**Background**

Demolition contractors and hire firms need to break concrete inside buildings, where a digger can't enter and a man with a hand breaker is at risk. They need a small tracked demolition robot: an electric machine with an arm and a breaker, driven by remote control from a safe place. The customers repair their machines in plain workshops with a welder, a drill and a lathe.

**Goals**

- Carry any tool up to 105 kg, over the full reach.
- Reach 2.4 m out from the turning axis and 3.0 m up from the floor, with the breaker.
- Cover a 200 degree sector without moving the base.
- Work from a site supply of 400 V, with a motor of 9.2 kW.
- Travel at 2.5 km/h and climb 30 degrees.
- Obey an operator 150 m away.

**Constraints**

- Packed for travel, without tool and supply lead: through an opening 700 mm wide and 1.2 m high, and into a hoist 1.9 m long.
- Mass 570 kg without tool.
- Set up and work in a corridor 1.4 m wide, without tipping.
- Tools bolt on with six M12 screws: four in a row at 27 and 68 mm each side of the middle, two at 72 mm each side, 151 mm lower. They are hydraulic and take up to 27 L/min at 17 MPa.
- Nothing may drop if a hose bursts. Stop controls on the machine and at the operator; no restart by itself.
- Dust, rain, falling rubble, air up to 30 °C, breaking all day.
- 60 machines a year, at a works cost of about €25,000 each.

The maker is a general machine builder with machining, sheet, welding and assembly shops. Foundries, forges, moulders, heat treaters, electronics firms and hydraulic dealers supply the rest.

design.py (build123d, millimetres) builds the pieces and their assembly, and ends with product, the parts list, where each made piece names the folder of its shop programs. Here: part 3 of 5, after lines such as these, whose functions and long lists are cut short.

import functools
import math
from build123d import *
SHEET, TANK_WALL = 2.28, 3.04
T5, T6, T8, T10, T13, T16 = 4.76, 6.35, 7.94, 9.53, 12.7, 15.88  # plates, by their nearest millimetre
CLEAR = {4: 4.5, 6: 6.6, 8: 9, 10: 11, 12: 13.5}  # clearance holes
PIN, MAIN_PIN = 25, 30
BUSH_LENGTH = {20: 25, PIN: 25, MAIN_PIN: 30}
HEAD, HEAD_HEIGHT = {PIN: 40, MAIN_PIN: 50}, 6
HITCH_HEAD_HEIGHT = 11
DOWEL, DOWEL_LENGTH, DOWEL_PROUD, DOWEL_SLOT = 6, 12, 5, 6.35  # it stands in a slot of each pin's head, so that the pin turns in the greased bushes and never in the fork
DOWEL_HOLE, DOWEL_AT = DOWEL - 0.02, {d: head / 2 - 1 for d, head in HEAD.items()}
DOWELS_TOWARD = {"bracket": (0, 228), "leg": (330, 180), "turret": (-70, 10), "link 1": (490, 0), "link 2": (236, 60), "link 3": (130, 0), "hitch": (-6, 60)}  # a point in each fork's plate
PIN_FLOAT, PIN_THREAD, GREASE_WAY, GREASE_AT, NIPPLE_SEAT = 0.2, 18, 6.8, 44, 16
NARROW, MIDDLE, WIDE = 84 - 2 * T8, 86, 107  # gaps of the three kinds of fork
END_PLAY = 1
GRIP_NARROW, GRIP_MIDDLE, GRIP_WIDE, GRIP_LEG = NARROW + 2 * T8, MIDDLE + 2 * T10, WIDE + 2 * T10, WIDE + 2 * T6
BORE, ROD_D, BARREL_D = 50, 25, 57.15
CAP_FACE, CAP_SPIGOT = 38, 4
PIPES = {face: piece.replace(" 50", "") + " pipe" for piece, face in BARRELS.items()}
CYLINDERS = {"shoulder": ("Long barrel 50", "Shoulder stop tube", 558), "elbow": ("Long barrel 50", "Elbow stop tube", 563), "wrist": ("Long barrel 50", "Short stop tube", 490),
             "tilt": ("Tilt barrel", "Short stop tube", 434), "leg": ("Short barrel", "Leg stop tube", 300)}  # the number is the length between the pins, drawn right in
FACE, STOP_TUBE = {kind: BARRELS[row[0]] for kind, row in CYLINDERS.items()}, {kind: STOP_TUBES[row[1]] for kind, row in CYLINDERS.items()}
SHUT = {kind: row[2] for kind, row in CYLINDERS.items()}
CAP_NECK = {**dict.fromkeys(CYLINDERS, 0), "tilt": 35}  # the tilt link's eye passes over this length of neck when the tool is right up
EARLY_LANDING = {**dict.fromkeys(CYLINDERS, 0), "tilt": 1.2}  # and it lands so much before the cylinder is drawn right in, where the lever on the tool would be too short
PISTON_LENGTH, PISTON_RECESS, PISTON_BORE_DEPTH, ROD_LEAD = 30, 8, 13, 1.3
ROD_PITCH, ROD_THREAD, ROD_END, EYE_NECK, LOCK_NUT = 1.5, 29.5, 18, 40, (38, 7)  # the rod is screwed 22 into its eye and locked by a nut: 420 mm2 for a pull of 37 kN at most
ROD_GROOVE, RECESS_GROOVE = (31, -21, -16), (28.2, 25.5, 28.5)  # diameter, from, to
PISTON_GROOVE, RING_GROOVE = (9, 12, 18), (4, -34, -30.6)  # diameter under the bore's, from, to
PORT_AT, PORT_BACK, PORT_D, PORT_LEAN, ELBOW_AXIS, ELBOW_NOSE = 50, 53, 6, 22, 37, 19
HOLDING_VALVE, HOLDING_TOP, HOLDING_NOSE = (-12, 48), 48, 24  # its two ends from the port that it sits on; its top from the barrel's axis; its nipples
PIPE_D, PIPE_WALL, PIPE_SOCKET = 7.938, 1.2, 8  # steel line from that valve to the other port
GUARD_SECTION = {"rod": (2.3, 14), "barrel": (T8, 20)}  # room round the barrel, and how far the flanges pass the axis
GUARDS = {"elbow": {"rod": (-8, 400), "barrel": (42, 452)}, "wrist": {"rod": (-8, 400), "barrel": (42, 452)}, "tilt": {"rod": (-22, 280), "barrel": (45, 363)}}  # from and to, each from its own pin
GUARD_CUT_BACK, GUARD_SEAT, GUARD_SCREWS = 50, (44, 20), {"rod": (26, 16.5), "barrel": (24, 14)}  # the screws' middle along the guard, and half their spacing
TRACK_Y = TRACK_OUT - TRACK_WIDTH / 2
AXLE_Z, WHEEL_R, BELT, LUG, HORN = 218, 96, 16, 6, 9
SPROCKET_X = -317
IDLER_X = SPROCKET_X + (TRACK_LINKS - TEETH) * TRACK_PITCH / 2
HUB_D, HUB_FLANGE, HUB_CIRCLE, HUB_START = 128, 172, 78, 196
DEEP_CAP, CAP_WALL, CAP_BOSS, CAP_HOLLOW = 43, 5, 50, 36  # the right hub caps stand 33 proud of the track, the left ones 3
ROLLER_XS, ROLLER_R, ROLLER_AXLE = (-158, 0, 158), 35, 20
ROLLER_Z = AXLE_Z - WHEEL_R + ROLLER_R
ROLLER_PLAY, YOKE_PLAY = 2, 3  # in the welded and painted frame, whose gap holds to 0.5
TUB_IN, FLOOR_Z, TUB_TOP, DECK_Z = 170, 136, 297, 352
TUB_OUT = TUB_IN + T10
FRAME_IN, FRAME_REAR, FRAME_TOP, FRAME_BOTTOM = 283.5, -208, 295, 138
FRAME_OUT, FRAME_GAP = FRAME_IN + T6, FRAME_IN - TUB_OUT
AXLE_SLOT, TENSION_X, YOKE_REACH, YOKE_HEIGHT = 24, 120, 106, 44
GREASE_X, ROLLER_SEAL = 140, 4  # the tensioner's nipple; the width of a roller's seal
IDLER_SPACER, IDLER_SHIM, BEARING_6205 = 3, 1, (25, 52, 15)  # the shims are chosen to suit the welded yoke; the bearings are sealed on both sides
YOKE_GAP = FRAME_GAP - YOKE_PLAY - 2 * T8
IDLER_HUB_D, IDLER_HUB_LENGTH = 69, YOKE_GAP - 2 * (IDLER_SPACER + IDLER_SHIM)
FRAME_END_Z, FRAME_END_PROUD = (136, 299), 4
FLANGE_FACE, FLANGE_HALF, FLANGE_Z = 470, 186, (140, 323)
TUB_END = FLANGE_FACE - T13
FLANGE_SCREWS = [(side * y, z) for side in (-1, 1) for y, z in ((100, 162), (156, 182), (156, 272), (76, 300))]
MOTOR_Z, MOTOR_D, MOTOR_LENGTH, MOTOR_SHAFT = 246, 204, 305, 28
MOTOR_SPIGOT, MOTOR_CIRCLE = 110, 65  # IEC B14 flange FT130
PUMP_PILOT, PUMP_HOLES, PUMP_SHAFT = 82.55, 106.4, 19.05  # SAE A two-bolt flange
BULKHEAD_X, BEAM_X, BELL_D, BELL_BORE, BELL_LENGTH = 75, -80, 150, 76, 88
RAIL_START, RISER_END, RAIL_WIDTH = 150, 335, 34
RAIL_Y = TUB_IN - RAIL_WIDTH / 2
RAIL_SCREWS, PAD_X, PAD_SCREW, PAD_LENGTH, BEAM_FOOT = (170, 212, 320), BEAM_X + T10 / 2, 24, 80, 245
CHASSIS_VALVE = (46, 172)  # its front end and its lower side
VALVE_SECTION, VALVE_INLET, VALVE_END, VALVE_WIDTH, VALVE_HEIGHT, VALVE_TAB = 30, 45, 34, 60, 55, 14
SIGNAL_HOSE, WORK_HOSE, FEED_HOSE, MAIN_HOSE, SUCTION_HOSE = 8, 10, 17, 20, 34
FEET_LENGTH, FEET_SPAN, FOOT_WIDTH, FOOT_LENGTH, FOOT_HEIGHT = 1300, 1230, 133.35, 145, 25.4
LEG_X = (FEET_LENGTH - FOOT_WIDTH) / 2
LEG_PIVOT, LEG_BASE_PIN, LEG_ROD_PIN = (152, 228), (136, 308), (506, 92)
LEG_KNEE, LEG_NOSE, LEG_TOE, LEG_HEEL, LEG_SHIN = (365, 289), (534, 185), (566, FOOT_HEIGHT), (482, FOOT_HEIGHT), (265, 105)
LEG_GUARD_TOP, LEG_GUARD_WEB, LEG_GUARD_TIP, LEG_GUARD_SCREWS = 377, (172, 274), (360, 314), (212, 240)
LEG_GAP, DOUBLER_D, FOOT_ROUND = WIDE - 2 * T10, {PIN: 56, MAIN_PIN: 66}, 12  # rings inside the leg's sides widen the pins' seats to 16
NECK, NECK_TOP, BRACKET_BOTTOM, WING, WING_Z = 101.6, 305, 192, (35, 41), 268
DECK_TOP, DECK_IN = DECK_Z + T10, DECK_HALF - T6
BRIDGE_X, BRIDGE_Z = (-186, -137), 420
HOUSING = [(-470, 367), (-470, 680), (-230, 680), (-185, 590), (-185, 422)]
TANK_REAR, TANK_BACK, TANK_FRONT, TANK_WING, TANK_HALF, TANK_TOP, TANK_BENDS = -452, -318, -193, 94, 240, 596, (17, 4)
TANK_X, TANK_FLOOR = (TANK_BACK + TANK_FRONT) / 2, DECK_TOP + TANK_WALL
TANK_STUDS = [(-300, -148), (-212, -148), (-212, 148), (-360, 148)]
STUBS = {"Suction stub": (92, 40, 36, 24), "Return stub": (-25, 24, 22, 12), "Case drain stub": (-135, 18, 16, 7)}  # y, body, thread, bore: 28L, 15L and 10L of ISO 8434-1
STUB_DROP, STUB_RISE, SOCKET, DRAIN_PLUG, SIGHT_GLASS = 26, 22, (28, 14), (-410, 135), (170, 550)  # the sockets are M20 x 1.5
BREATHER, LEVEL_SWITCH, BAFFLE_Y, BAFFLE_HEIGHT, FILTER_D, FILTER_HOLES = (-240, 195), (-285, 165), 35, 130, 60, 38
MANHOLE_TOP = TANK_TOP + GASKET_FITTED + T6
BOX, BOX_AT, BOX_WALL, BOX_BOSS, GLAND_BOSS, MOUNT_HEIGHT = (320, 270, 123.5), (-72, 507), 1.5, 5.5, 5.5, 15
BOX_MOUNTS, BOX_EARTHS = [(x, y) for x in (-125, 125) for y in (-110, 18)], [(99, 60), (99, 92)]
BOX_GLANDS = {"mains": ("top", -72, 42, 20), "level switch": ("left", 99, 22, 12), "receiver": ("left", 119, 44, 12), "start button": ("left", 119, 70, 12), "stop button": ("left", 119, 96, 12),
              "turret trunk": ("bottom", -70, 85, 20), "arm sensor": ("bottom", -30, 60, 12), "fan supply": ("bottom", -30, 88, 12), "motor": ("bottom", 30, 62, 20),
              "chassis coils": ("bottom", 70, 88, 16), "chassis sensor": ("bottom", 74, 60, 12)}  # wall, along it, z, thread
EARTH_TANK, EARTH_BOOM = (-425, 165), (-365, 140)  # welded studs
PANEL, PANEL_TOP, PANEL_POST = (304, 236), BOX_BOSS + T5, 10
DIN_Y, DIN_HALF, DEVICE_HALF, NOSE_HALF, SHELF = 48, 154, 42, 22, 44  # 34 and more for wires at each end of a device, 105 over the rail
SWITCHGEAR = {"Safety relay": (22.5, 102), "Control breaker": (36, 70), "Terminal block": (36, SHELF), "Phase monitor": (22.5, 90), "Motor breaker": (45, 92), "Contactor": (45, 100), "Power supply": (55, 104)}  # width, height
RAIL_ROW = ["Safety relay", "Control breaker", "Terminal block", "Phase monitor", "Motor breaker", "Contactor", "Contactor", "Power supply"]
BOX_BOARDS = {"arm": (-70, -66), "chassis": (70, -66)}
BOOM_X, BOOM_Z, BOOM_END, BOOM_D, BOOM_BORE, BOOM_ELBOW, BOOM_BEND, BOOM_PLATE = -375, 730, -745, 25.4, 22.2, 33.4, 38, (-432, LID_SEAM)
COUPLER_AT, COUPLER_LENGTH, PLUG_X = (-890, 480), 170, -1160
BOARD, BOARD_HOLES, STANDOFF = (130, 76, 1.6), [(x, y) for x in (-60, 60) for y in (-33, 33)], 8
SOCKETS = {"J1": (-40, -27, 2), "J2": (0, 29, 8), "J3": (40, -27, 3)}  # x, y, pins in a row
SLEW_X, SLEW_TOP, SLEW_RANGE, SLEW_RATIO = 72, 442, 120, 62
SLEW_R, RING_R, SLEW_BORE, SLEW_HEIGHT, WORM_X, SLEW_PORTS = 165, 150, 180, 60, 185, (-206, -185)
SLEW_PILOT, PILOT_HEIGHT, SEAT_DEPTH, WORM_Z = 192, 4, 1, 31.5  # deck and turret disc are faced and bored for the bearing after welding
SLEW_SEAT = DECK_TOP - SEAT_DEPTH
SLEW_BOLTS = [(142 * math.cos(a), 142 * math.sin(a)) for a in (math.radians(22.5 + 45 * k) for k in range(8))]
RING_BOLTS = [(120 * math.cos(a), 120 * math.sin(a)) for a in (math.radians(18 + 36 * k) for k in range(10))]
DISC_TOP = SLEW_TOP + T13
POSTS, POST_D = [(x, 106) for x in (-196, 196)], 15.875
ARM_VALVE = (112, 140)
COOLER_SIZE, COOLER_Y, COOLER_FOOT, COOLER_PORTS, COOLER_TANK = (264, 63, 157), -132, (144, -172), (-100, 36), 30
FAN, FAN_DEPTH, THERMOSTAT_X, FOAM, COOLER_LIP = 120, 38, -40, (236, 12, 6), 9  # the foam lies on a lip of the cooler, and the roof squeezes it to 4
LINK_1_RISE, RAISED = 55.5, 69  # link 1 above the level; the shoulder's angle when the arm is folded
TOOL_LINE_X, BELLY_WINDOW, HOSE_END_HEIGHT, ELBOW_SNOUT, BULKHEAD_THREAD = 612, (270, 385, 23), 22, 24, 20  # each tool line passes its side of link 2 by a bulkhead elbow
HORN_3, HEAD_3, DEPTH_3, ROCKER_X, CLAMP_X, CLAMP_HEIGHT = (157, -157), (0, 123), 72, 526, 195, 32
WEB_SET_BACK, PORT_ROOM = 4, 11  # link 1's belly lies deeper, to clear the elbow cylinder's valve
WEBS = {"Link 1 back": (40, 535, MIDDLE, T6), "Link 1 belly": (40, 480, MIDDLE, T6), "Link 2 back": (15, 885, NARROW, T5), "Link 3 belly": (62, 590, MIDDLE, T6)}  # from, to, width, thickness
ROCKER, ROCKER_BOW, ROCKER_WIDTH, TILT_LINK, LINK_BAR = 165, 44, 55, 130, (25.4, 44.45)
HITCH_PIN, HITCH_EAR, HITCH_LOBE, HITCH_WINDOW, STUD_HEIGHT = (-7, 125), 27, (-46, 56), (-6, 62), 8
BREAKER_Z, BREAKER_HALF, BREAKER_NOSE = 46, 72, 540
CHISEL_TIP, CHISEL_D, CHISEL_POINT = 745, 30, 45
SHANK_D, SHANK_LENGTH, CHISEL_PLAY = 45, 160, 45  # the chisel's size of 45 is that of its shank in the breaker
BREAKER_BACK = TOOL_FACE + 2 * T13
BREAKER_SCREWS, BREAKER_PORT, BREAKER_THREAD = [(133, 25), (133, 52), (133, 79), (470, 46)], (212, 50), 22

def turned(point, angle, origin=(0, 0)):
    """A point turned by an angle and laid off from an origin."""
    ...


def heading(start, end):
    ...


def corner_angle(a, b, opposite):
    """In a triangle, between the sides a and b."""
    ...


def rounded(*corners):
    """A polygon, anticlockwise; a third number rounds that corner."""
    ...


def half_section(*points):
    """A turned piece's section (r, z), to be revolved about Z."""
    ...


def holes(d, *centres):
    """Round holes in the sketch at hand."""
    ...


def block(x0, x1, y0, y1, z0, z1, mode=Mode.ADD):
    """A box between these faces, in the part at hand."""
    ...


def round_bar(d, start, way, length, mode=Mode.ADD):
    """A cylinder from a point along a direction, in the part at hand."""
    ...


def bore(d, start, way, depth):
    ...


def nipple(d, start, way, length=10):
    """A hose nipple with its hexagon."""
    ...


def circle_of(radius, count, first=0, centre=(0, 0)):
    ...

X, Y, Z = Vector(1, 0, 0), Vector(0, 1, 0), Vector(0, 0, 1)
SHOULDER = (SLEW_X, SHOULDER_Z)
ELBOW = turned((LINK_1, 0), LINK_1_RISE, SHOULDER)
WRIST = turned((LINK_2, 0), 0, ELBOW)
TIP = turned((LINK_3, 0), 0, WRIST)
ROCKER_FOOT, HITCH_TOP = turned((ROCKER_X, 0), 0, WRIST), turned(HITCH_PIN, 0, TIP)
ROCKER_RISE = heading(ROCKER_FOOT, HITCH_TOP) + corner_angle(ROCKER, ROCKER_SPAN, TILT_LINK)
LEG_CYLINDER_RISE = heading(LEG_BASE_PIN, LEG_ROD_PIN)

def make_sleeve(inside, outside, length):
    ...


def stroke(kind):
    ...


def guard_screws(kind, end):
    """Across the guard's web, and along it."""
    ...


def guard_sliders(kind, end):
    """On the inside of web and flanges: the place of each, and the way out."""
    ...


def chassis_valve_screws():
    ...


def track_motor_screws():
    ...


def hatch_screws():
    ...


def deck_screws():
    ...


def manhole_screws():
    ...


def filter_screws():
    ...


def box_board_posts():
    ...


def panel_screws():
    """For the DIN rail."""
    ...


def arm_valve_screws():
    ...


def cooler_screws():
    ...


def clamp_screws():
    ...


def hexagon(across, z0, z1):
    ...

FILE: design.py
def make_tank_stub(body, thread, inside):
    """A weld-in coupling with a 24 degree cone for the hose's nut; z = 0 is the underside of the tank's floor."""
    r = inside / 2
    with BuildPart() as part:
        revolve(half_section((r + 1.6, -STUB_DROP), (thread / 2, -STUB_DROP), (thread / 2, -12), (body / 2 + 3, -12), (body / 2 + 3, 0), (body / 2, 0), (body / 2, STUB_RISE - 2), (body / 2 - 1, STUB_RISE),
                             (r, STUB_RISE), (r, 7.5 - STUB_DROP)), Axis.Z)
    return part.part


def make_strainer():
    """Screwed on the suction stub, whose end is z = 0."""
    r = STUBS["Suction stub"][1] / 2
    with BuildPart() as part:
        revolve(half_section((r, -12), (25, -12), (25, 88), (0, 88), (0, 1), (r, 1)), Axis.Z)
    return part.part


def make_screw_plug(across, height):
    """A drain plug or a sight glass with an M20 x 1.5 thread and its sealing ring."""
    with BuildPart() as part:
        round_bar(20, (0, 0, 0), -Z, 11)
        round_bar(26, (0, 0, 0), Z, 2)
        hexagon(across, 2, height)
    return part.part


FILTER_FOOT = TANK_FLOOR + 4 - MANHOLE_TOP
FILTER_GROOVE = (28, FILTER_FOOT + 4, 3.4)  # diameter, from, width


def make_return_filter():
    """Fed from below through the return stub, on which an O-ring seals it; z = 0 is the tank's cover."""
    r = STUBS["Return stub"][1] / 2 + 0.1
    with BuildPart() as part:
        revolve(half_section((r + 1, FILTER_FOOT), (20, FILTER_FOOT), (20, FILTER_FOOT + 18), (FILTER_D / 2, FILTER_FOOT + 26), (FILTER_D / 2, 0), (31.5, 0), (31.5, 18), (26, 22), (0, 22),
                             (0, FILTER_FOOT + 20), (r, FILTER_FOOT + 20), (r, FILTER_FOOT + 1)), Axis.Z)
        bore(FILTER_GROOVE[0], (0, 0, FILTER_GROOVE[1]), Z, FILTER_GROOVE[2])
        with BuildSketch():
            SlotCenterToCenter(2 * FILTER_HOLES, 18)
            Circle(35)
            holes(CLEAR[6], (-FILTER_HOLES, 0), (FILTER_HOLES, 0))
        extrude(amount=6)
    return part.part


def make_tank_fitting(d, height, stem):
    """A breather or a level switch with an M20 x 1.5 thread."""
    with BuildPart() as part:
        revolve(half_section((0, -stem), (5, -stem), (5, -10), (10, -10), (10, 0), (14, 0), (14, 10), (d / 2, 10), (d / 2, height), (0, height)), Axis.Z)
    return part.part


def make_cooler():
    """Bar-and-plate core on two feet; its bottom tank has both ports, the fans' thermostat and a bypass valve for cold oil. y = 0 is the fans' side."""
    (length, depth, height), foot = COOLER_SIZE, COOLER_FOOT[1] - COOLER_Y
    with BuildPart() as part:
        block(-length / 2, length / 2, -depth, 0, 0, height)
        with Locations((0, -depth / 2, (COOLER_TANK + height) / 2 - 3)), GridLocations(11, 0, 22, 1):
            Box(7, depth, height - COOLER_TANK - 14, mode=Mode.SUBTRACT)
        block(-FOAM[0] / 2, FOAM[0] / 2, -depth, FOAM[1] - depth, height, height + COOLER_LIP)
        for side in (-1, 1):
            block(side * length / 2, side * (COOLER_FOOT[0] + 10), foot - 12, foot + 12, 0, VALVE_TAB)
            bore(CLEAR[8], (side * COOLER_FOOT[0], foot, 0), Z, VALVE_TAB)
        for x in COOLER_PORTS:
            nipple(MAIN_HOSE, (x, 0, COOLER_TANK / 2), Y)
        round_bar(20, (THERMOSTAT_X, 0, COOLER_TANK / 2), Y, 18)
        round_bar(22, (length / 2, -14, COOLER_TANK / 2), X, 12)  # the bypass valve
    return part.part


def make_fan():
    with BuildPart() as part:
        with BuildSketch():
            RectangleRounded(FAN, FAN, 6)
            holes(FAN - 6, (0, 0))
        extrude(amount=FAN_DEPTH)
        round_bar(44, (0, 0, 2), Z, FAN_DEPTH - 2)
        with Locations((0, 0, 14)), PolarLocations(37, 7):
            Box(36, 26, 2, rotation=(35, 0, 0))
        with Locations((0, 0, FAN_DEPTH - 1.5)):  # the finger guard
            with PolarLocations(40, 4, 45):
                Box(40, 5, 3)
        for r in (31, 40, 49):
            revolve(half_section((r - 1, FAN_DEPTH - 2), (r + 1, FAN_DEPTH - 2), (r + 1, FAN_DEPTH), (r - 1, FAN_DEPTH)), Axis.Z)
    return part.part


def make_lamp():
    with BuildPart() as part:
        block(-16, 18, -19, 19, 0, 35)
        block(17, 18, -16, 16, 3, 32, Mode.SUBTRACT)
        bore(6, (0, 0, 0), Z, 12)
    return part.part


def make_rubber_mount():
    with BuildPart() as part:
        round_bar(25, (0, 0, 0), Z, MOUNT_HEIGHT)
        bore(6, (0, 0, 0), Z, 6.5)
        bore(8.4, (0, 0, 0), Z, 1)
        bore(6, (0, 0, MOUNT_HEIGHT), -Z, 6.5)
    return part.part


def box_lid_screws():
    return [(x * (BOX[0] / 2 - 8), y * (BOX[1] / 2 - 8)) for x in (-1, 1) for y in (-1, 1)]


def box_wall(wall, along, z):
    """A point on the outside of that wall, and the way out."""
    return {"top": (Vector(along, BOX[1] / 2, z), Y), "bottom": (Vector(along, -BOX[1] / 2, z), -Y), "left": (Vector(-BOX[0] / 2, along, z), -X)}[wall]


def box_holes():
    """The thread, place and way out of each hole for a gland or an earth stud."""
    return [(d, *box_wall(*at)) for *at, d in BOX_GLANDS.values()] + [(6, *box_wall("left", *at)) for at in BOX_EARTHS]


def make_electrical_box():
    length, width, depth = BOX
    with BuildPart() as part:
        with BuildSketch():
            RectangleRounded(length, width, 5)
        extrude(amount=depth)
        with BuildSketch(Plane.XY.offset(BOX_WALL)):
            RectangleRounded(length - 2 * BOX_WALL, width - 2 * BOX_WALL, 5 - BOX_WALL)
        extrude(amount=depth, mode=Mode.SUBTRACT)
        for x, y in box_lid_screws():
            block(x - 7, x + 7, y - 7, y + 7, depth - 12, depth)
            bore(6, (x, y, depth), -Z, 12)
        for x, y in BOX_MOUNTS:
            round_bar(16, (x, y, 0), Z, BOX_BOSS)
            bore(CLEAR[6], (x, y, 0), Z, BOX_BOSS)
        for d, at, way in box_holes():
            round_bar(d + 7, at, -way, GLAND_BOSS)
            bore(d, at, -way, GLAND_BOSS)
    return part.part


def make_electrical_box_lid():
    with BuildPart() as part:
        with BuildSketch():
            RectangleRounded(*BOX[:2], 5)
            holes(CLEAR[6], *box_lid_screws())
        extrude(amount=BOX_WALL)
    return part.part


def make_cable_gland(d):
    with BuildPart() as part:
        revolve(half_section((d / 2 - 2.5, -6), (d / 2, -6), (d / 2, 0), (d / 2 + 2.5, 0), (d / 2 + 2.5, 14), (d / 2, 18), (d / 2 - 2.5, 18)), Axis.Z)
    return part.part


def make_earth_stud():
    """Screwed through a wall, whose outer face is z = 0; it takes a ring terminal at each end."""
    with BuildPart() as part:
        round_bar(6, (0, 0, -14), Z, 28)
        with BuildSketch():
            RegularPolygon(5, 6, major_radius=False)
        extrude(amount=5)
    return part.part


def make_din_rail():
    """Top-hat rail 35 x 7.5 to IEC 60715, along X."""
    with BuildPart() as part:
        block(-DIN_HALF, DIN_HALF, -17.5, 17.5, 6.5, 7.5)
        block(-DIN_HALF, DIN_HALF, -13.5, 13.5, 0, 7.5)
        block(-DIN_HALF, DIN_HALF, -12.5, 12.5, 1, 7.5, Mode.SUBTRACT)
        for x, _ in panel_screws():
            bore(CLEAR[4], (x, 0, 0), Z, 1)
    return part.part


def make_rail_device(width, height):
    """Switchgear that clips on the rail, with terminals on a shelf and on its nose at each end; z = 0 is the rail's top."""
    half = width / 2 - 0.25
    with BuildPart() as part:
        block(-half, half, -DEVICE_HALF, DEVICE_HALF, -3.5, SHELF)
        block(-half, half, -NOSE_HALF, NOSE_HALF, 0, height)
        block(-half, half, -17.55, 17.55, -1.05, 0, Mode.SUBTRACT)
        block(-half, half, -17, 17, -3.5, 0, Mode.SUBTRACT)
    return part.part


def make_standoff():
    with BuildPart() as part:
        add(make_sleeve(3, 4.2, PANEL_POST))
    return part.part


def make_socket(pins):
    """Two-row header on a 3 mm pitch with its keyed plug."""
    with BuildPart() as part:
        block(-1.5 * pins - 1.8, 1.5 * pins + 1.8, -3.7, 3.7, 0, 10)
        block(-1.5 * pins - 0.4, 1.5 * pins + 0.4, -3.5, 3.5, 10, 18)
        block(-2, 2, 3.5, 6, 8, 16)
    return part.part


def make_panel_unit(head, height, depth):
    """A button or an aerial for a 22 mm panel hole; z = 0 is the panel's face."""
    with BuildPart() as part:
        revolve(half_section((0, -depth), (11, -depth), (11, 0), (14, 0), (14, height - 12), (head / 2, height - 12), (head / 2, height - 4), (head / 2 - 6, height), (0, height)), Axis.Z)
    return part.part


def make_panel_nut():
    return make_sleeve(22, 30, 6)


def make_boom_elbow():
    """Butt-weld elbow, 1 inch long radius."""
    with BuildPart() as part:
        with BuildSketch():
            Circle(BOOM_ELBOW / 2)
            holes(BOOM_D - 1, (0, 0))
        revolve(axis=Axis((-BOOM_BEND, 0, 0), -Y), revolution_arc=90)
    return part.part

def make_grommet(hole, wall, inside):
    r, rim = hole / 2, hole / 2 + 1.5
    with BuildPart() as part:
        revolve(half_section((inside / 2, -2), (rim, -2), (rim, 0), (r, 0), (r, wall), (rim, wall), (rim, wall + 2), (inside / 2, wall + 2)), Axis.Z)
    return part.part


def make_cord_grip():
    """A metal gland whose two screws draw a saddle down on the lead's sheath."""
    with BuildPart() as part:
        revolve(half_section((7, -10), (10, -10), (10, 0), (12, 0), (12, 14), (10, 18), (10, 32), (8.5, 32), (7, 29)), Axis.Z)
        block(-14, 14, -9, 9, 19, 28)
        for x in (-11, 11):
            round_bar(5.5, (x, 9, 23.5), Y, 2.5)
        bore(14, (0, 0, 0), Z, 29)
    return part.part


def make_cable_coupler():
    """Plug and socket, mated."""
    with BuildPart() as part:
        revolve(half_section((0, 0), (11, 0), (14, 40), (22, 48), (24, 80), (20, 86), (20, 140), (16, 160), (10, COUPLER_LENGTH), (0, COUPLER_LENGTH)), Axis.Z)
    return part.part


def make_mains_plug():
    with BuildPart() as part:
        revolve(half_section((0, 0), (10, 0), (16, 18), (18, 45), (18, 60), (14, 60), (14, 85), (0, 85)), Axis.Z)
    return part.part


def make_hose_clamp():
    """Block clamp to DIN 3015; the hose runs along X."""
    with BuildPart() as part:
        block(-15, 15, -24, 24, 0, CLAMP_HEIGHT)
        bore(MAIN_HOSE + 0.4, (-15, 0, CLAMP_HEIGHT / 2), X, 30)
        for _, y in clamp_screws():
            bore(CLEAR[6], (0, y, 0), Z, CLAMP_HEIGHT)
    return part.part


def make_breaker_body():
    """Back head, cylinder, accumulator and front head, about the tool's pivot like the hitch."""
    with BuildPart() as part:
        with BuildSketch():
            add(rounded((BREAKER_BACK, 0), (90, 0), (90, -6), (400, 4), (505, 6), (505, 78), (290, 78), (245, 95), (BREAKER_BACK, 104)))
        extrude(amount=BREAKER_HALF, both=True)
        block(92, 190, -20, 0, -45, 45)
        block(405, 480, -15, 8, -45, 45)
        round_bar(66, (505, BREAKER_Z, 0), X, BREAKER_NOSE - 505)
        bore(SHANK_D + 0.2, (BREAKER_NOSE, BREAKER_Z, 0), -X, SHANK_LENGTH + CHISEL_PLAY)
        block(392, 404, BREAKER_Z + 14.2, BREAKER_Z + 30, -30, 30)  # the pin that keeps the chisel
        for side in (-1, 1):
            bore(BREAKER_THREAD, (*BREAKER_PORT, side * BREAKER_HALF), -Z * side, 14)
            for x, y in BREAKER_SCREWS:
                bore(12, (x, y, side * BREAKER_HALF), -Z * side, 22)
    return part.part


def make_tool_elbow(reach=32, thread=11):
    """Its snout looks along -X, at that reach from the face that it is locked on."""
    with BuildPart() as part:
        round_bar(28, (0, 0, 0), Z, reach + 14)
        round_bar(MAIN_HOSE + 2, (0, 0, reach), -X, ELBOW_SNOUT)
        round_bar(BREAKER_THREAD, (0, 0, 0), -Z, thread)
    return part.part


def make_hose_end():
    """Crimped on a tool hose inside link 2; z = 0 lies on the side, and the bulkhead elbow is screwed into it from outside."""
    with BuildPart() as part:
        round_bar(30, (0, 0, 0), -Z, HOSE_END_HEIGHT)
        round_bar(MAIN_HOSE + 1, (0, 0, -HOSE_END_HEIGHT / 2), X, ELBOW_SNOUT)
        bore(BREAKER_THREAD, (0, 0, 0), -Z, 14)
    return part.part


def make_chisel():
    """A slim, parallel moil point, along X like the breaker; it slides back by its play when it is pressed on the work."""
    r, shank, back = CHISEL_D / 2, SHANK_D / 2, BREAKER_NOSE - SHANK_LENGTH
    with BuildPart() as part:
        with BuildSketch(Plane.XY.shift_origin((0, BREAKER_Z, 0))):
            add(rounded((back, 0), (CHISEL_TIP, 0), (CHISEL_TIP, 2), (CHISEL_TIP - CHISEL_POINT, r, 150), (BREAKER_NOSE, r, 10), (BREAKER_NOSE - 12, shank), (back, shank)))
        revolve(axis=Axis((0, BREAKER_Z, 0), X))
        block(392, 406 + CHISEL_PLAY, BREAKER_Z + 14, BREAKER_Z + 30, -30, 30, Mode.SUBTRACT)
    return part.part


# ---------------------------------------------------------------- putting it together
# Each function below places the copies of one sub-assembly, notes their joins and joints, and returns its steps of assembly.

SIDE, CROSS = Location(Plane.XZ), Location(Plane.YZ)  # sketches in (x, z), and in (y, z)
TURRET, FLIP = Pos(SLEW_X, 0, 0), Rot(180, 0, 0)
PLACES, BODIES, JOINS, JOINTS, LOOPS, COUPLES, DRIVES, STOPS = {}, {"chassis": []}, [], [], [], [], [], []
FLOWS, CYLINDER_PORTS = [], {}  # for each cylinder, the body and the place of its two nipples
PUSH = 17 * math.pi * BORE**2 / 4  # N, at the system's 17 MPa
PULL = PUSH * (1 - (ROD_D / BORE) ** 2)
RELIEF, LEG_RELIEF = 25 / 17, 30 / 17  # the load-holding valves open at 25 MPa, and at 30 on the push side of the legs


def framed(point, angle=0, frame=SIDE):
    return frame * Pos(*point) * Rot(0, 0, angle)


def axial(point, way, x_dir=None):
    return Location(Plane(point, x_dir=x_dir, z_dir=way))


def way_of(frame, local=Z):
    return (frame * Pos(local)).position - frame.position


def listed(vector):
    return [round(v, 4) + 0.0 for v in vector]


def copy(piece, place, body="chassis"):
    PLACES.setdefault(piece, []).append(place)
    BODIES.setdefault(body, []).append(f"{piece}-{len(PLACES[piece])}")
    return BODIES[body][-1]


def pair(piece, frame, gap, t, body="chassis"):
    """Two plates, one on each side of a gap: the one on the frame's +Z side first."""
    return [copy(piece, frame * Pos(0, 0, z), body) for z in (gap / 2, -gap / 2 - t)]


def join(kind, first, *others):
    JOINS.extend([first, other, kind] for other in others)


def put(names, way=None, travel=0, *onward):
    """One step of assembly; onward are further moves on the way out."""
    step = {"put": [names] if isinstance(names, str) else list(names)}
    if onward:
        return [{**step, "path": [listed(move) for move in (way.normalized() * travel, *onward)]}]
    return [{**step, "from": listed(way.normalized()), "travel": round(travel)} if way else step]


def group(name, steps, *arrival):
    return [{"group": name, "steps": steps}, *put("@" + name, *arrival)]


def screws(piece, points, way, travel=40, body="chassis", onward=()):
    return put([copy(piece, axial(point, way), body) for point in points], way, travel, *onward)


def hinge(name, on, moves, frame, limits=None, **more):
    JOINTS.append({"name": name, "type": "hinge", "on": on, "moves": moves, "at": listed(frame.position), "axis": listed(way_of(frame)), **({"range": limits} if limits else {}), **more})


def bushes(host, frame, gap, body, d=PIN):
    """Presses a bush into each end of a boss."""
    half, steps = (gap - END_PLAY) / 2, []
    for z, sense in ((half - BUSH_LENGTH[d], 1), (-half, -1)):
        bush = copy(f"Bush {d}", frame * Pos(0, 0, z), body)
        join("press", host, bush)
        steps += put(bush, way_of(frame) * sense, BUSH_LENGTH[d] + 15)
    return steps


def pinned(piece, plane, point, fork, host, grip, body, aside=None, flip=False):
    """A pin through a point of a fork's plane. It comes from the +Z side (-Z with flip), where its dowel stands in the plate host, and gets its grease nipple;
    cap and screw come from the other side, or from aside if there is no room behind them."""
    d, cap, screw, height = {"Main": (MAIN_PIN, "Main pin cap", "Countersunk screw M8x20, thread lock", HEAD_HEIGHT), "Hitch": (PIN, "Hitch pin cap", "Countersunk screw M8x25, thread lock", HITCH_HEAD_HEIGHT),
                             "Pin": (PIN, "Pin cap", "Countersunk screw M8x20, thread lock", HEAD_HEIGHT)}[piece.split()[0]]
    frame = framed(point, heading(point, DOWELS_TOWARD[fork]), plane) * Rot(180 * flip, 0, 0)
    place, out = frame * Pos(0, 0, grip / 2) * FLIP, way_of(frame)
    join("press", host, dowel := copy("Dowel", place * Pos(DOWEL_AT[d], 0, -DOWEL_PROUD), body))
    return [*put(dowel, out, 20), *put(copy(piece, place, body), out, grip + 25),
            *put(copy("Grease nipple", place * Pos(0, 0, 4 - height) * FLIP, body), out, 20),
            *put(copy(cap, place * Pos(0, 0, grip + PIN_FLOAT), body), *((-out, 2, aside) if aside else (-out, 25))),
            *put(copy(screw, place * Pos(0, 0, grip + PIN_FLOAT + height), body), *((-out, 22, aside) if aside else (-out, height + 25)))]


def barrel_ports(name, barrel, face, place):
    """Welds the holding valve, at that place, and the pipe and elbow for the far port on a barrel."""
    tube, span, along = f"{name} barrel", face - PORT_BACK - PORT_AT, way_of(place)
    own, piped = (place * Rot(0, 0, lean) for lean in (-PORT_LEAN, PORT_LEAN))
    valve, elbow = copy("Holding valve", place, tube), copy("Port elbow 50", piped * Pos(0, 0, span), tube)
    pipe = copy(PIPES[face], piped * Pos(ELBOW_AXIS, 0, HOLDING_VALVE[1] - PIPE_SOCKET), tube)
    join("weld", barrel, valve, elbow)
    join("weld", pipe, valve, elbow)
    for line, z in ((own, 0), (piped, span)):
        CYLINDER_PORTS.setdefault(name, []).append((tube, line * Pos(ELBOW_AXIS, 0, -HOLDING_NOSE) * FLIP))
        FLOWS.append({"of": "hydraulic oil", "bar": 170, "in": listed((line * Pos(ELBOW_AXIS, 0, 2 - HOLDING_NOSE)).position), "out": listed((line * Pos(BORE / 2 - 1.5, 0, z)).position), "bore": 4})
    return [*put(valve, way_of(place, X), 30), *put(pipe, along, PIPE_SOCKET + 2, way_of(piped, X) * 30), *put(elbow, along, PIPE_SOCKET + 2, way_of(piped, X) * 30)]


def guard(name, kind, end, place, body):
    """A cylinder's guard with its sliders and its two screws."""
    web, back = way_of(place, X), BARREL_D / 2 + GUARD_SECTION[end][0] + SHEET
    steps = put(channel := copy(f"{kind.capitalize()} {end} guard", place, body))
    for at, way in guard_sliders(kind, end):
        join("snap", channel, slider := copy(f"{end.capitalize()} guard slider", place * axial(at, way), body))
        steps += put(slider, -way_of(place, way), 12)
    return group(f"{name} {end} guard", steps, web, 80) + screws(f"Button screw M6x{12 if end == 'rod' else 8}, thread lock", [(place * Pos(back, *at)).position for at in guard_screws(kind, end)], web, 25, body)


def cylinder(name, kind, plane, base, end, on, to, gaps, roll=0, reverse=False, shuts_on=None):
    """A hydraulic cylinder between two pins of a plane, from body on to body to; with reverse its valve sits at the gland, and shuts_on are two copies that meet before piston and cap.
    Returns its steps, and its barrel, piston and the pairs that meet when it is shut and open."""
    face, length, angle = FACE[kind], math.dist(base, end), heading(base, end)
    own = framed(base, angle, plane) * Location(Plane((CAP_NECK[kind], 0, 0), x_dir=-Y, z_dir=X))
    far = own * Pos(0, 0, length - CAP_NECK[kind])
    tube, ram, out, web = f"{name} barrel", f"{name} rod", way_of(own), way_of(own, X)
    widths = {NARROW: "Narrow", MIDDLE: "Middle", WIDE: "Wide"}
    eye_places = framed(base, angle, plane), framed(end, angle + 180, plane)
    base_eye, rod_eye = copy("Stepped eye" if kind == "tilt" else f"{widths[gaps[0]]} eye", eye_places[0], tube), copy(f"{widths[gaps[1]]} rod eye", eye_places[1], ram)
    cap, barrel = copy("Necked cap 50" if CAP_NECK[kind] else "Cylinder cap 50", own, tube), copy(CYLINDERS[kind][0], own * Rot(0, 0, roll), tube)
    mouth, foot = own * Pos(0, 0, face), own * Pos(0, 0, CAP_FACE + CAP_SPIGOT + length - SHUT[kind])
    collar, gland = copy("Barrel collar 50", mouth, tube), copy("Gland 50", mouth, tube)
    rod, piston = copy(f"{kind.capitalize()} rod", foot * Pos(0, 0, PISTON_LENGTH - PISTON_RECESS), ram), copy("Piston 50", foot, ram)
    join("weld", cap, base_eye, barrel)
    join("weld", collar, barrel)
    join("glue", gland, collar)  # thread lock
    steps = [*put(barrel), *put(cap, -out, 30), *put(base_eye, -out, 30), *put(collar, out, 30),
             *barrel_ports(name, barrel, face, own * Rot(0, 0, roll + 180) * (Pos(0, 0, face - PORT_BACK) * FLIP if reverse else Pos(0, 0, PORT_AT)))]
    if kind in GUARDS:
        join("weld", barrel, seat := copy("Guard seat", own * axial((BARREL_D / 2, 0, GUARDS[kind]["barrel"][0] + GUARD_SCREWS["barrel"][0]), X, Z), tube))
        steps += put(seat, web, 20)
    if kind == "leg":
        join("weld", barrel, stay := copy("Guard stay", plane * Pos(0, 0, -T13 / 2), tube))
        steps += put(stay, -web, 30)
    steps += bushes(base_eye, eye_places[0], gaps[0], tube)
    inside = [*put(rod), *put(copy("Rod lock nut", far * Pos(0, 0, -EYE_NECK - LOCK_NUT[1]), ram), out, 40), *put(rod_eye, out, 40), *bushes(rod_eye, eye_places[1], gaps[1], ram)]
    head = [*put(gland), *put(copy("Rod seal", mouth * Pos(0, 0, ROD_GROOVE[1]), tube), -out, 30), *put(copy("Wiper", mouth, tube), out, 20),
            *put(copy("Gland O-ring 50", mouth * Pos(0, 0, sum(RING_GROOVE[1:]) / 2), tube), -out, 20)]
    inside += group(f"{name} gland", head, -out, face)
    stop = copy(CYLINDERS[kind][1], foot * Pos(0, 0, PISTON_LENGTH), ram)
    join("glue", stop, rod)  # retaining compound
    sealed = [*put(piston), *put(copy("Piston O-ring", foot * Pos(0, 0, sum(RECESS_GROOVE[1:]) / 2), ram), out, 20)]
    inside += [*put(stop, -out, STOP_TUBE[kind] + 20), *group(f"{name} piston", sealed, -out, 30),
               *put(copy("Cap screw M12x30, thread lock", foot * Pos(0, 0, PISTON_BORE_DEPTH) * FLIP, ram), -out, 50),
               *put(copy("Piston seal 50", foot * Pos(0, 0, PISTON_GROOVE[1]), ram), -out, 30)]
    steps += group(f"{name} ram", inside, out, face + 60)
    if kind in GUARDS:
        steps += guard(name, kind, "rod", far * FLIP, ram) + guard(name, kind, "barrel", own, tube)
    limits, ends = [round(SHUT[kind] + EARLY_LANDING[kind] - length, 2), round(SHUT[kind] + stroke(kind) - length, 2)], (shuts_on or [piston, cap], [stop, gland])
    hinge(f"{name} cylinder", on, tube, eye_places[0])
    JOINTS.append({"name": f"{name} stroke", "type": "slide", "on": tube, "moves": ram, "at": listed(mouth.position), "axis": listed(out), "range": limits})
    STOPS.extend({"joint": f"{name} stroke", "at": at, "between": between} for at, between in zip(limits, ends))
    LOOPS.append({"between": [ram, to], "at": listed(eye_places[1].position), "axis": listed(way_of(plane))})
    return steps, (barrel, piston, ends)


def swing(kind, pivot, base, end):
    """How far the rod's pin has turned about a pivot when the cylinder is shut, and when it is open."""
    sense = math.copysign(1, (heading(pivot, end) - heading(pivot, base) + 180) % 360 - 180)
    opening = functools.partial(corner_angle, math.dist(pivot, base), math.dist(pivot, end))
    return [sense * (opening(length) - opening(math.dist(base, end))) for length in (SHUT[kind] + EARLY_LANDING[kind], SHUT[kind] + stroke(kind))]


def powered(joint, parts, angles, force, speed, relief=RELIEF):
    """The cylinder that works this hinge is the drive, and the pairs in parts stop the hinge at these angles."""
    # Rated is the cylinder's own force at 17 MPa in the sense that lifts; peak is what its holding valve holds, and that valve is the brake
    (barrel, piston, ends), angles = parts, [math.trunc(100 * angle) / 100 for angle in angles]
    next(entry for entry in JOINTS if entry["name"] == joint)["range"] = sorted(angles)
    STOPS.extend({"joint": joint, "at": at, "between": between} for at, between in zip(angles, ends))
    DRIVES.append({"joint": f"{joint} stroke", "by": [barrel, piston], "rated": round(force, -2), "peak": round(force * relief, -2), "speed": speed, "brake": True})


def chassis_frame():
    floor = copy("Chassis floor", Pos(0, 0, FLOOR_Z))
    sides = pair("Chassis side", SIDE, 2 * TUB_IN, T10)
    bulkhead, beam = copy("Motor bulkhead", CROSS * Pos(0, 0, BULKHEAD_X)), copy("Deck beam", CROSS * Pos(0, 0, BEAM_X))
    ends = pair("Chassis end", CROSS, 2 * TUB_END, T13)
    steps = [*put(floor), *put(sides[0], -Y, 30), *put(sides[1], Y, 30), *put(bulkhead, Z, 240), *put(beam, Z, 130), *put(ends[0], X, 30), *put(ends[1], -X, 30)]
    for side, sense in zip(sides, (-1, 1)):
        rail = copy("Deck rail", Pos((RAIL_START + RISER_END) / 2, sense * RAIL_Y, DECK_Z - T13))
        pad = copy("Deck pad", Pos(PAD_X, sense * RAIL_Y, DECK_Z - T13))
        middle = sense * (TUB_OUT + FRAME_GAP / 2)
        top, rib = copy("Track frame top", Pos(T10 / 2, middle, FRAME_TOP - T5)), copy("Track frame rib", CROSS * Pos(middle, AXLE_Z + 25, TENSION_X - T10))
        rear = copy("Track frame end", CROSS * Pos(sense * (TUB_OUT + FRAME_OUT + FRAME_END_PROUD) / 2, sum(FRAME_END_Z) / 2, FRAME_REAR))
        outer = copy("Track frame side", SIDE * Pos(0, 0, FRAME_IN if sense < 0 else -FRAME_OUT))
        join("weld", side, floor, bulkhead, beam, *ends, rail, top, rib, rear)
        join("weld", outer, top, rib, rear)
        join("weld", pad, beam)
        steps += [*put([rail, pad], Z, 30), *put(top, Y * sense, 30), *put([rib, rear], Y * sense, 130), *put(outer, Y * sense, 30)]
    join("weld", floor, bulkhead)
    return steps


def belly_plate():
    return put(copy("Belly plate", Pos(0, 0, FLOOR_Z - T5)), -Z, 30) + screws("Button screw M6x12, thread lock", [(x, y, FLOOR_Z - T5) for x, y in hatch_screws()], -Z, 30)


def on_axle(sense, x, y, z=AXLE_Z):
    return axial((x, sense * y, z), Y * sense, X * -sense)


def hub_cap(sense, x, lengths, body="chassis"):
    """The deep cap on the right, the flat one on the left; lengths are those of their screws."""
    piece, height, length = ("Deep hub cap", DEEP_CAP, lengths[0]) if sense < 0 else ("Hub cap", T13, lengths[1])
    return [*put(copy(piece, on_axle(sense, x, FRAME_OUT), body), Y * sense, 20),
            *put(copy(f"Countersunk screw M8x{length}, thread lock", on_axle(sense, x, FRAME_OUT + height), body), Y * sense, length + 20)]


def track_drive(name, sense):
    """One track with its motor and sprocket."""
    out, wheel, idler, at = Y * sense, f"{name} sprocket", f"{name} idler", functools.partial(on_axle, sense)
    motor, shaft = copy("Track motor", at(SPROCKET_X, TUB_OUT)), copy("Track motor shaft", at(SPROCKET_X, TUB_OUT), wheel)
    hub = copy("Sprocket hub", at(SPROCKET_X, HUB_START), wheel)
    sprocket = copy("Sprocket", SIDE * Pos(SPROCKET_X, AXLE_Z, -sense * TRACK_Y - T16 / 2), wheel)
    steps = [*put([motor, shaft], out, 300), *screws("Cap screw M10x25, thread lock", [(x, sense * (TUB_OUT + 13), z) for x, z in track_motor_screws()], out),
             *group(wheel, [*put(hub), *put(sprocket, out, 70), *screws("Cap screw M8x25, thread lock", [(x, sense * (TRACK_Y + T16 / 2), z) for x, z in circle_of(HUB_CIRCLE, 8, 0, (SPROCKET_X, AXLE_Z))], out, 70, wheel)], out, 120),
             *hub_cap(sense, SPROCKET_X, (80, 55), wheel)]
    hinge(f"{name} track", "chassis", wheel, axial((SPROCKET_X, sense * TRACK_Y, AXLE_Z), Y))
    DRIVES.append({"joint": f"{name} track", "by": [motor, shaft], "rated": 330, "peak": 370, "speed": 450, "brake": True})  # 160 cm3 at 13.5 L/min: 3 km/h
    track = copy("Track", SIDE * Pos(SPROCKET_X, AXLE_Z, -sense * TRACK_Y))
    COUPLES.append({"follows": idler, "drive": f"{name} track", "between": [BODIES[idler][1], sprocket], "belt": track})
    return steps + put(track, out, 140)


def running_gear(name, sense):
    """One track's idler, tensioner and rollers. To set the track, slacken the hub cap's screw, pump grease, and tighten it again."""
    out, idler, at = Y * sense, f"{name} idler", functools.partial(on_axle, sense)
    middle = TUB_OUT + FRAME_GAP / 2
    back = copy("Yoke back", CROSS * Pos(sense * middle, AXLE_Z, IDLER_X - YOKE_REACH - T10))
    arms = pair("Yoke arm", SIDE * Pos(IDLER_X, AXLE_Z, -sense * middle), YOKE_GAP, T8)
    join("weld", back, *arms)
    steps = [*put(copy("Tensioner", axial((TENSION_X, sense * middle, AXLE_Z), X, out)), X, 380), *put(copy("Blanking plug", at(GREASE_X, FRAME_IN)), out, 20),
             *group(f"{name} yoke", [*put(back), *put(arms, X, 20)], X, 20, Z * 180)]
    start, width = middle - IDLER_HUB_LENGTH / 2, BEARING_6205[2]
    idler_hub, disc = copy("Idler hub", at(IDLER_X, start), idler), copy("Idler disc", SIDE * Pos(IDLER_X, AXLE_Z, -sense * TRACK_Y - T16 / 2), idler)
    join("weld", idler_hub, disc)
    inside = [*put(idler_hub), *put(disc, out, 60), *put(copy("Idler sleeve", at(IDLER_X, start + width)), out, 90)]
    for y, face, way in ((start, at(IDLER_X, start) * FLIP, -out), (start + IDLER_HUB_LENGTH - width, at(IDLER_X, start + IDLER_HUB_LENGTH), out)):
        rings = [copy("Bearing outer ring", at(IDLER_X, y), idler), copy("Bearing inner ring", at(IDLER_X, y))]
        join("press", idler_hub, rings[0])
        inside += [*put(rings, way, 30), *put(copy("Idler spacer", face), way, 20), *put(copy("Idler shim", face * Pos(0, 0, IDLER_SPACER)), way, 20)]
    steps += [*group(idler, inside, Z, 250), *put(copy("Idler axle", at(IDLER_X, TUB_IN + 0.5)), out, 150),
              *put(copy("Pin cap", at(IDLER_X, TUB_IN) * FLIP), -out, 50, Z * 180), *put(copy("Countersunk screw M8x20, thread lock", at(IDLER_X, TUB_IN - HEAD_HEIGHT) * FLIP), -out, 60, Z * 180),
              *hub_cap(sense, IDLER_X, (55, 25))]
    hinge(idler, "chassis", idler, axial((IDLER_X, sense * TRACK_Y, AXLE_Z), Y))

    for k, x in enumerate(ROLLER_XS, 1):
        body = f"{name} roller {k}"
        roller, length = copy("Roller", at(x, TUB_OUT + ROLLER_PLAY / 2, ROLLER_Z), body), FRAME_GAP - ROLLER_PLAY
        packed = [*put(roller), *bushes(roller, at(x, middle, ROLLER_Z), length + END_PLAY - 2 * (ROLLER_SEAL + 1), body, ROLLER_AXLE)]
        for way in (-1, 1):  # they keep the grease that is packed between the bushes
            join("press", roller, seal := copy("Roller seal", at(x, middle + way * ((length - ROLLER_SEAL) / 2 - 1) - ROLLER_SEAL / 2, ROLLER_Z), body))
            packed += put(seal, out * way, 20)
        join("glue", axle := copy("Roller axle", at(x, TUB_OUT, ROLLER_Z)), f"Chassis side-{1 if sense < 0 else 2}")  # thread lock
        steps += group(body, packed, -Z, 100) + put(axle, out, 140)
        hinge(body, "chassis", body, axial((x, sense * TRACK_Y, ROLLER_Z), Y))
    return steps


def leg_pair(name, end):
    """A bracket with two legs, built aside and bolted to one end of the chassis from outside."""
    out, across = X * end, Location(Plane((end * LEG_X, 0, 0), x_dir=Y * end, z_dir=X * end))
    flange = copy("Bracket flange", across * Pos(0, 0, FLANGE_FACE - LEG_X))
    neck = copy("Bracket neck", across * Pos(0, NECK_TOP - NECK / 2 - 1, FLANGE_FACE + T13 - LEG_X))
    gussets = pair("Bracket gusset", Location(Plane((end * (FLANGE_FACE + T13), 0, NECK_TOP - NECK - 1), x_dir=out, z_dir=-Y * end)), 50, T10)
    wings = [copy("Bracket wing", Pos(end * (FLANGE_FACE + T13 + WING[0] / 2), side * (NECK + WING[1]) / 2, WING_Z)) for side in (-1, 1)]
    cheeks = [copy("Bracket inner cheek", across * Pos(0, 0, -GRIP_NARROW / 2)), copy("Bracket outer cheek", across * Pos(0, 0, NARROW / 2))]
    webs = [copy(piece, axial((end * LEG_X, 0, z), Z, Y)) for piece, z in (("Bracket top", NECK_TOP - T8), ("Bracket bottom", BRACKET_BOTTOM + 3))]
    bosses = [copy("Leg boss", across * Pos(y, LEG_PIVOT[1])) for y in (-LEG_PIVOT[0], LEG_PIVOT[0])]
    join("weld", neck, flange, cheeks[0], *gussets, *wings)
    join("weld", flange, *gussets, *wings)
    for cheek in cheeks:
        join("weld", cheek, *webs, *bosses)
    steps = [*put(flange), *put(neck, out, 20), *put(gussets + wings, out, 70), *put(cheeks[0], out, 20), *put(webs, out, 20), *put(cheeks[1], out, 20), *put(bosses, out, 120)]
    for boss, y in zip(bosses, (-LEG_PIVOT[0], LEG_PIVOT[0])):
        steps += bushes(boss, across * Pos(y, LEG_PIVOT[1]), LEG_GAP, "chassis", MAIN_PIN)
    for word, sense in (("right", -1), ("left", 1)):
        leg, plane, flip = f"{name} {word} leg", Location(Plane((end * LEG_X, 0, 0), x_dir=Y * sense, z_dir=X * sense)), sense != end
        ram, parts = cylinder(leg, "leg", plane, LEG_BASE_PIN, LEG_ROD_PIN, "chassis", leg, (NARROW, MIDDLE))
        along = way_of(framed(LEG_BASE_PIN, LEG_CYLINDER_RISE, plane), X)
        sides, doublers = pair("Leg side", plane, WIDE, T6, leg), zip(*(pair(f"Leg doubler {d}", plane, LEG_GAP, T10, leg) for d in (PIN, MAIN_PIN)))
        back, foot = copy("Leg back", plane, leg), copy("Foot", Location(Plane((end * LEG_X, sense * FEET_SPAN / 2, 0), x_dir=X * -sense, z_dir=Y * sense)), leg)
        belly = copy("Leg belly", framed(LEG_SHIN, heading(LEG_SHIN, LEG_HEEL), plane) * Pos(math.dist(LEG_SHIN, LEG_HEEL) / 2 - 5, 0, 0) * Rot(-90, 0, 0), leg)
        welds = [*put(back), *put(belly, -X * sense, 120)]
        for side, rings, way in zip(sides, doublers, (sense, -sense)):
            join("weld", side, back, belly, foot, *rings)
            welds += group(f"{side} with its rings", [*put(side), *put(rings, -X * way, 20)], X * way, 30)
        welds += put(foot, -Z, 20)
        steps += [*group(f"{leg} cylinder", ram, Y * sense + Z * 0.6, 200), *pinned("Pin narrow", plane, LEG_BASE_PIN, "bracket", cheeks[1], GRIP_NARROW, "chassis", Z * 80, flip),
                  *group(leg, welds, along, 520), *pinned("Main pin leg", plane, LEG_PIVOT, "leg", sides[flip], GRIP_LEG, leg, Y * sense * 120, flip),
                  *pinned("Pin leg", plane, LEG_ROD_PIN, "leg", sides[flip], GRIP_LEG, leg, flip=flip), *put(copy("Leg guard", plane, f"{leg} barrel"), Z, 120),
                  *screws("Button screw M6x12, thread lock", [(end * LEG_X, sense * y, LEG_GUARD_TOP) for y in LEG_GUARD_SCREWS], Z, 30, f"{leg} barrel")]
        hinge(leg, "chassis", leg, framed(LEG_PIVOT, 0, plane))
        powered(leg, parts, swing("leg", LEG_PIVOT, LEG_BASE_PIN, LEG_ROD_PIN), PUSH, 40, LEG_RELIEF)
    steps = group(f"{name} legs", steps, out, 60)
    for y, z in FLANGE_SCREWS:
        steps += screws("Hexagon screw M12x25, thread lock", [(end * (FLANGE_FACE + T13), y, z)], out, 26, onward=[Z * math.copysign(120, z - LEG_PIVOT[1])])
    return steps


MOTOR = axial((BULKHEAD_X + T10, 0, MOTOR_Z), X, Y)
PUMP = axial((BULKHEAD_X - BELL_LENGTH, 0, MOTOR_Z), -X, -Y)
LOWER_VALVE = Location(Plane((CHASSIS_VALVE[0], -TUB_IN, CHASSIS_VALVE[1] + VALVE_WIDTH), x_dir=X, z_dir=Y))
UPPER_VALVE = TURRET * Pos(*ARM_VALVE, DISC_TOP)


def power_unit():
    stator, rotor = copy("Motor stator", MOTOR), copy("Motor rotor", MOTOR, "pump shaft")
    bell, coupling = axial((BULKHEAD_X, 0, MOTOR_Z), -X, -Y), MOTOR * Pos(0, 0, -13) * FLIP
    hinge("pump", "chassis", "pump shaft", MOTOR)
    DRIVES.append({"joint": "pump", "by": [stator, rotor], "rated": 30, "peak": 75, "speed": 17400})  # 9.2 kW at 2900 rpm
    return [*put(copy("Chassis valve bank", LOWER_VALVE), Y, 100, X * -160, Z * 220), *screws("Cap screw M8x25, thread lock", [(x, VALVE_TAB - TUB_IN, z) for x, z in chassis_valve_screws()], Y),
            *put([stator, rotor], X, 62, Z * 300), *put(copy("Coupling", coupling, "pump shaft"), -X, 55, Z * 200),
            *put(copy("Set screw M8x10, thread lock", coupling * axial((MOTOR_SHAFT / 2 + 13, 0, 22), X), "pump shaft"), Y, 20, Z * 150),
            *put(copy("Bell housing", bell), -X, 85, X * -120, Z * 250),
            *screws("Cap screw M8x110, thread lock", [(BULKHEAD_X - BELL_LENGTH, y, z) for y, z in circle_of(MOTOR_CIRCLE, 4, 45, (0, MOTOR_Z))], -X, 200, onward=[Z * 200]),
            *put([copy("Pump body", PUMP), copy("Pump rotor", PUMP, "pump shaft")], -X, 110, Z * 250),
            *screws("Hexagon screw M10x25, thread lock", [(BULKHEAD_X - BELL_LENGTH - 13, y, MOTOR_Z) for y in (-PUMP_HOLES / 2, PUMP_HOLES / 2)], -X, 26)]


BOX_PLACE = Location(Plane((TANK_BACK - MOUNT_HEIGHT, *BOX_AT), x_dir=-Y, z_dir=-X))
CARDS = {name: BOX_PLACE * Pos(*at, BOX_BOSS + PANEL_POST) for name, at in BOX_BOARDS.items()}
RAIL_TOP, UNDER_ROOF = PANEL_TOP + 7.5, HOUSING[1][1] - SHEET


def in_box(points, z):
    return [(BOX_PLACE * Pos(x, y, z)).position for x, y in points]


def rail_middles():
    widths = [SWITCHGEAR[piece][0] for piece in RAIL_ROW]
    return [sum(widths[:k]) + (width - sum(widths)) / 2 for k, width in enumerate(widths)]


def driver(name):
    """A valve driver board with its three sockets."""
    card = copy("Driver board", CARDS[name])
    sockets = [copy(f"Socket {socket}", CARDS[name] * Pos(x, y, BOARD[2])) for socket, (x, y, _) in SOCKETS.items()]
    join("solder", card, *sockets)
    return group(f"{name} board", [*put(card), *put(sockets, -X, 20)], -X, 40) + screws("Pan screw M3x6", [(CARDS[name] * Pos(x, y, BOARD[2])).position for x, y in BOARD_HOLES], -X)


def electrical_box():
    """The sealed box holds the switchgear and both driver boards, and hangs on four rubber mounts on the tank's back."""
    panel, rail = copy("Panel", BOX_PLACE * Pos(0, 0, BOX_BOSS)), copy("DIN rail", BOX_PLACE * Pos(0, DIN_Y, PANEL_TOP))
    posts = [copy("Standoff", BOX_PLACE * Pos(x, y, BOX_BOSS)) for x, y in box_board_posts()]
    join("press", panel, *posts)
    inside = [*put(panel), *put(posts, X, 20), *put(rail, -X, 20), *screws("Button screw M4x6", in_box(panel_screws(), PANEL_TOP + 1), -X), *driver("arm"), *driver("chassis")]
    fitted = put(copy("Electrical box", BOX_PLACE))
    for d, at, way in box_holes():
        if d > 6:
            fitted += put(copy(f"Cable gland M{d}", BOX_PLACE * axial(at, way)), way_of(BOX_PLACE, way), 30)
    steps = [*put([copy("Rubber mount", BOX_PLACE * Pos(x, y, -MOUNT_HEIGHT)) for x, y in BOX_MOUNTS], -X, 30), *group("box", fitted, Z, 300),
             *group("panel", inside, -X, 140), *screws("Button screw M6x16, thread lock", in_box(BOX_MOUNTS, PANEL_TOP), -X, 140)]
    for piece, x in zip(RAIL_ROW, rail_middles()):
        join("snap", rail, device := copy(piece, BOX_PLACE * Pos(x, DIN_Y, RAIL_TOP)))
        steps += put(device, -X, 130)
    return [*steps, *put([copy("Earth stud", BOX_PLACE * axial(*box_wall("left", *at))) for at in BOX_EARTHS], Y, 20), *put(copy("Electrical box lid", BOX_PLACE * Pos(0, 0, BOX[2])), -X, 20),
            *screws("Button screw M6x12, thread lock", in_box(box_lid_screws(), BOX[2] + BOX_WALL), -X, 30)]


def tank():
    floor, shell, back, lid = copy("Tank floor", Pos(0, 0, DECK_TOP)), copy("Tank shell", Pos()), copy("Tank back", Pos()), copy("Tank lid", Pos(0, 0, TANK_TOP - T6))
    baffle = copy("Tank baffle", SIDE * Pos(TANK_X, TANK_FLOOR + 8 + BAFFLE_HEIGHT / 2, -BAFFLE_Y))
    drain, glass = Pos(*DRAIN_PLUG, TANK_FLOOR) * FLIP, axial((TANK_REAR + TANK_WALL, *SIGHT_GLASS), -X)
    below = [*(copy(piece, Pos(TANK_X, row[0], DECK_TOP)) for piece, row in STUBS.items()), copy("Weld socket", drain), *(copy("Weld stud", Pos(x, y, DECK_TOP)) for x, y in TANK_STUDS)]
    behind = [copy("Weld socket", glass), *(copy("Mount stud", axial(at, X)) for at in in_box(BOX_MOUNTS, -MOUNT_HEIGHT))]
    earth = copy("Welded earth stud", Pos(*EARTH_TANK, TANK_TOP) * FLIP)
    join("weld", floor, shell, back, *below)
    join("weld", back, shell, baffle, *behind)
    join("weld", shell, baffle)
    join("weld", lid, shell, back, earth)
    seat = Pos(TANK_X, STUBS["Return stub"][0], MANHOLE_TOP)
    return [*put(floor), *put(below, -Z, 40), *put(shell, Z, 20), *put(back, -X, 20), *put(behind, -X, 30), *put(baffle, Z, 240), *put(lid, Z, 20), *put(earth, Z, 20),
            *put(copy("Drain plug", drain * Pos(0, 0, SOCKET[1])), -Z, 30), *put(copy("Sight glass", glass * Pos(0, 0, SOCKET[1])), -X, 30),
            *put(copy("Suction strainer", Pos(TANK_X, STUBS["Suction stub"][0], DECK_TOP + STUB_RISE)), Z, 250),
            *put(copy("Tank gasket", Pos(0, 0, TANK_TOP)), Z, 20), *put(copy("Tank cover", Pos(0, 0, MANHOLE_TOP - T6)), Z, 20),
            *screws("Button screw M6x16, thread lock", [(x, y, MANHOLE_TOP) for x, y in manhole_screws()], Z),
            *group("filter", [*put(copy("Return filter", seat)), *put(copy("Filter O-ring", seat * Pos(0, 0, FILTER_GROOVE[1] + FILTER_GROOVE[2] / 2)), -Z, 20)], Z, 260),
            *screws("Button screw M6x12, thread lock", [(x, y, MANHOLE_TOP + 6) for x, y in filter_screws()], Z),
            *put([copy("Breather", Pos(*BREATHER, TANK_TOP)), copy("Level switch", Pos(*LEVEL_SWITCH, TANK_TOP))], Z, 130)]

def deck():
    plate, sides = copy("Deck", Pos(0, 0, DECK_Z)), pair("Deck side", SIDE, 2 * DECK_IN, T6)
    bridge = copy("Deck bridge", Pos(sum(BRIDGE_X) / 2, 0, BRIDGE_Z - T5))
    for side in sides:
        join("weld", side, plate, bridge)
    seat, worm_axis = Pos(SLEW_X, 0, SLEW_SEAT), axial((SLEW_X + WORM_X, 0, SLEW_SEAT + WORM_Z), Y)
    housing, ring, worm = copy("Slew housing", seat), copy("Slew ring", seat, "turret"), copy("Slew worm", worm_axis, "slew worm")
    hinge("slew", "chassis", "turret", TURRET * Pos(0, 0, SLEW_TOP), [-SLEW_RANGE, SLEW_RANGE])
    STOPS.extend({"joint": "slew", "at": at, "between": [ring, housing]} for at in (-SLEW_RANGE, SLEW_RANGE))
    hinge("slew worm", "chassis", "slew worm", worm_axis)
    COUPLES.append({"follows": "slew worm", "drive": "slew", "ratio": SLEW_RATIO, "between": [worm, ring], "unit": True})
    DRIVES.append({"joint": "slew", "by": [housing, worm], "rated": 1000, "peak": 1400, "speed": 37, "brake": True})  # 40 N m x 62 x 0.4; the worm locks itself
    steps = [*put(plate), *put(sides[0], -Y, 20), *put(sides[1], Y, 20), *put(bridge, Z, 60), *put([housing, ring, worm], Z, 100),
             *screws("Cap screw M12x30, thread lock", [(SLEW_X + x, y, DECK_Z) for x, y in SLEW_BOLTS], -Z), *group("tank", tank(), Z, 130),
             *put([copy("Lock nut M10", Pos(x, y, DECK_Z) * FLIP) for x, y in TANK_STUDS], -Z, 30)]
    return group("deck", steps, Z, 120) + screws("Cap screw M12x25, thread lock", [(x, y, DECK_TOP) for x, y in deck_screws()], Z, 110) + electrical_box()


def turret_frame():
    disc, sill = copy("Turret disc", TURRET * Pos(0, 0, SLEW_TOP), "turret"), copy("Turret sill", TURRET * SIDE, "turret")
    cheeks = pair("Turret cheek", framed(SHOULDER), WIDE, T10, "turret")
    posts = [copy("Cover post", TURRET * Pos(x, side * y, DISC_TOP), "turret") for x, y in POSTS for side in (-1, 1)]
    join("weld", disc, *cheeks, sill, *posts)
    return [*group("turret frame", [*put(disc), *put(cheeks, Z, 20), *put(sill, Z, 30), *put(posts, Z, 20)], Z, 260),
            *screws("Cap screw M12x30, thread lock", [(SLEW_X + x, y, DISC_TOP) for x, y in RING_BOLTS], Z, 240, "turret")]


COOLER_PLACE = TURRET * Pos(0, COOLER_Y, DISC_TOP)


def turret_fittings():
    cooler = copy("Oil cooler", COOLER_PLACE, "turret")
    fans = [copy("Cooler fan", COOLER_PLACE * axial((side * (FAN / 2 + 1), 0, COOLER_TANK + FAN / 2), Y, X), "turret") for side in (-1, 1)]
    join("glue", cooler, foam := copy("Cooler seal", COOLER_PLACE * Pos(0, FOAM[1] / 2 - COOLER_SIZE[1], COOLER_SIZE[2] + COOLER_LIP), "turret"))  # under the roof, so that no warm air comes back
    return [*put(copy("Arm valve bank", UPPER_VALVE, "turret"), Z, 230), *put([cooler, *fans], Z, 230), *put(foam, Z, 20),
            *screws("Cap screw M8x25, thread lock", [(SLEW_X + x, y, DISC_TOP + VALVE_TAB) for x, y in arm_valve_screws() + cooler_screws()], Z, 220, "turret")]


ARM_1, ARM_2, ARM_3, TOOL = framed(SHOULDER, LINK_1_RISE), framed(ELBOW), framed(WRIST), framed(TIP)


def web(piece, frame, depth, body):
    """A flat web between a link's sides, on its back or its belly."""
    start, end, _, t = WEBS[piece]
    edge = depth / 2 - WEB_SET_BACK - PORT_ROOM * (piece == "Link 1 belly")
    return copy(piece, frame * Pos((start + end) / 2, edge - t if piece.endswith("back") else -edge, 0) * Rot(-90, 0, 0), body)


def box_link(body, frame, sides, webs, bosses):
    """Welds a link and presses in its bushes; bosses are (piece, place along the link, gap, pin)."""
    tubes = [copy(piece, frame * Pos(x, 0), body) for piece, x, _, _ in bosses]
    for side in sides:
        join("weld", side, *webs, *tubes)
    steps = [*put(sides[1]), *put(tubes, -Y, 30), *put(sides[0], -Y, 30), *put(webs[0], way_of(frame, Y), 130), *put(webs[1], -way_of(frame, Y), 160)]
    return steps, [step for tube, (_, x, gap, d) in zip(tubes, bosses) for step in bushes(tube, frame * Pos(x, 0), gap, body, d)]


def tool_angle(rocker):
    """How far the tool has tilted when the rocker has turned by that angle."""
    top = turned((ROCKER, 0), ROCKER_RISE + rocker, ROCKER_FOOT)
    return (heading(TIP, top) - corner_angle(math.dist(TIP, top), math.hypot(*HITCH_PIN), TILT_LINK) - heading(TIP, HITCH_TOP) + 180) % 360 - 180
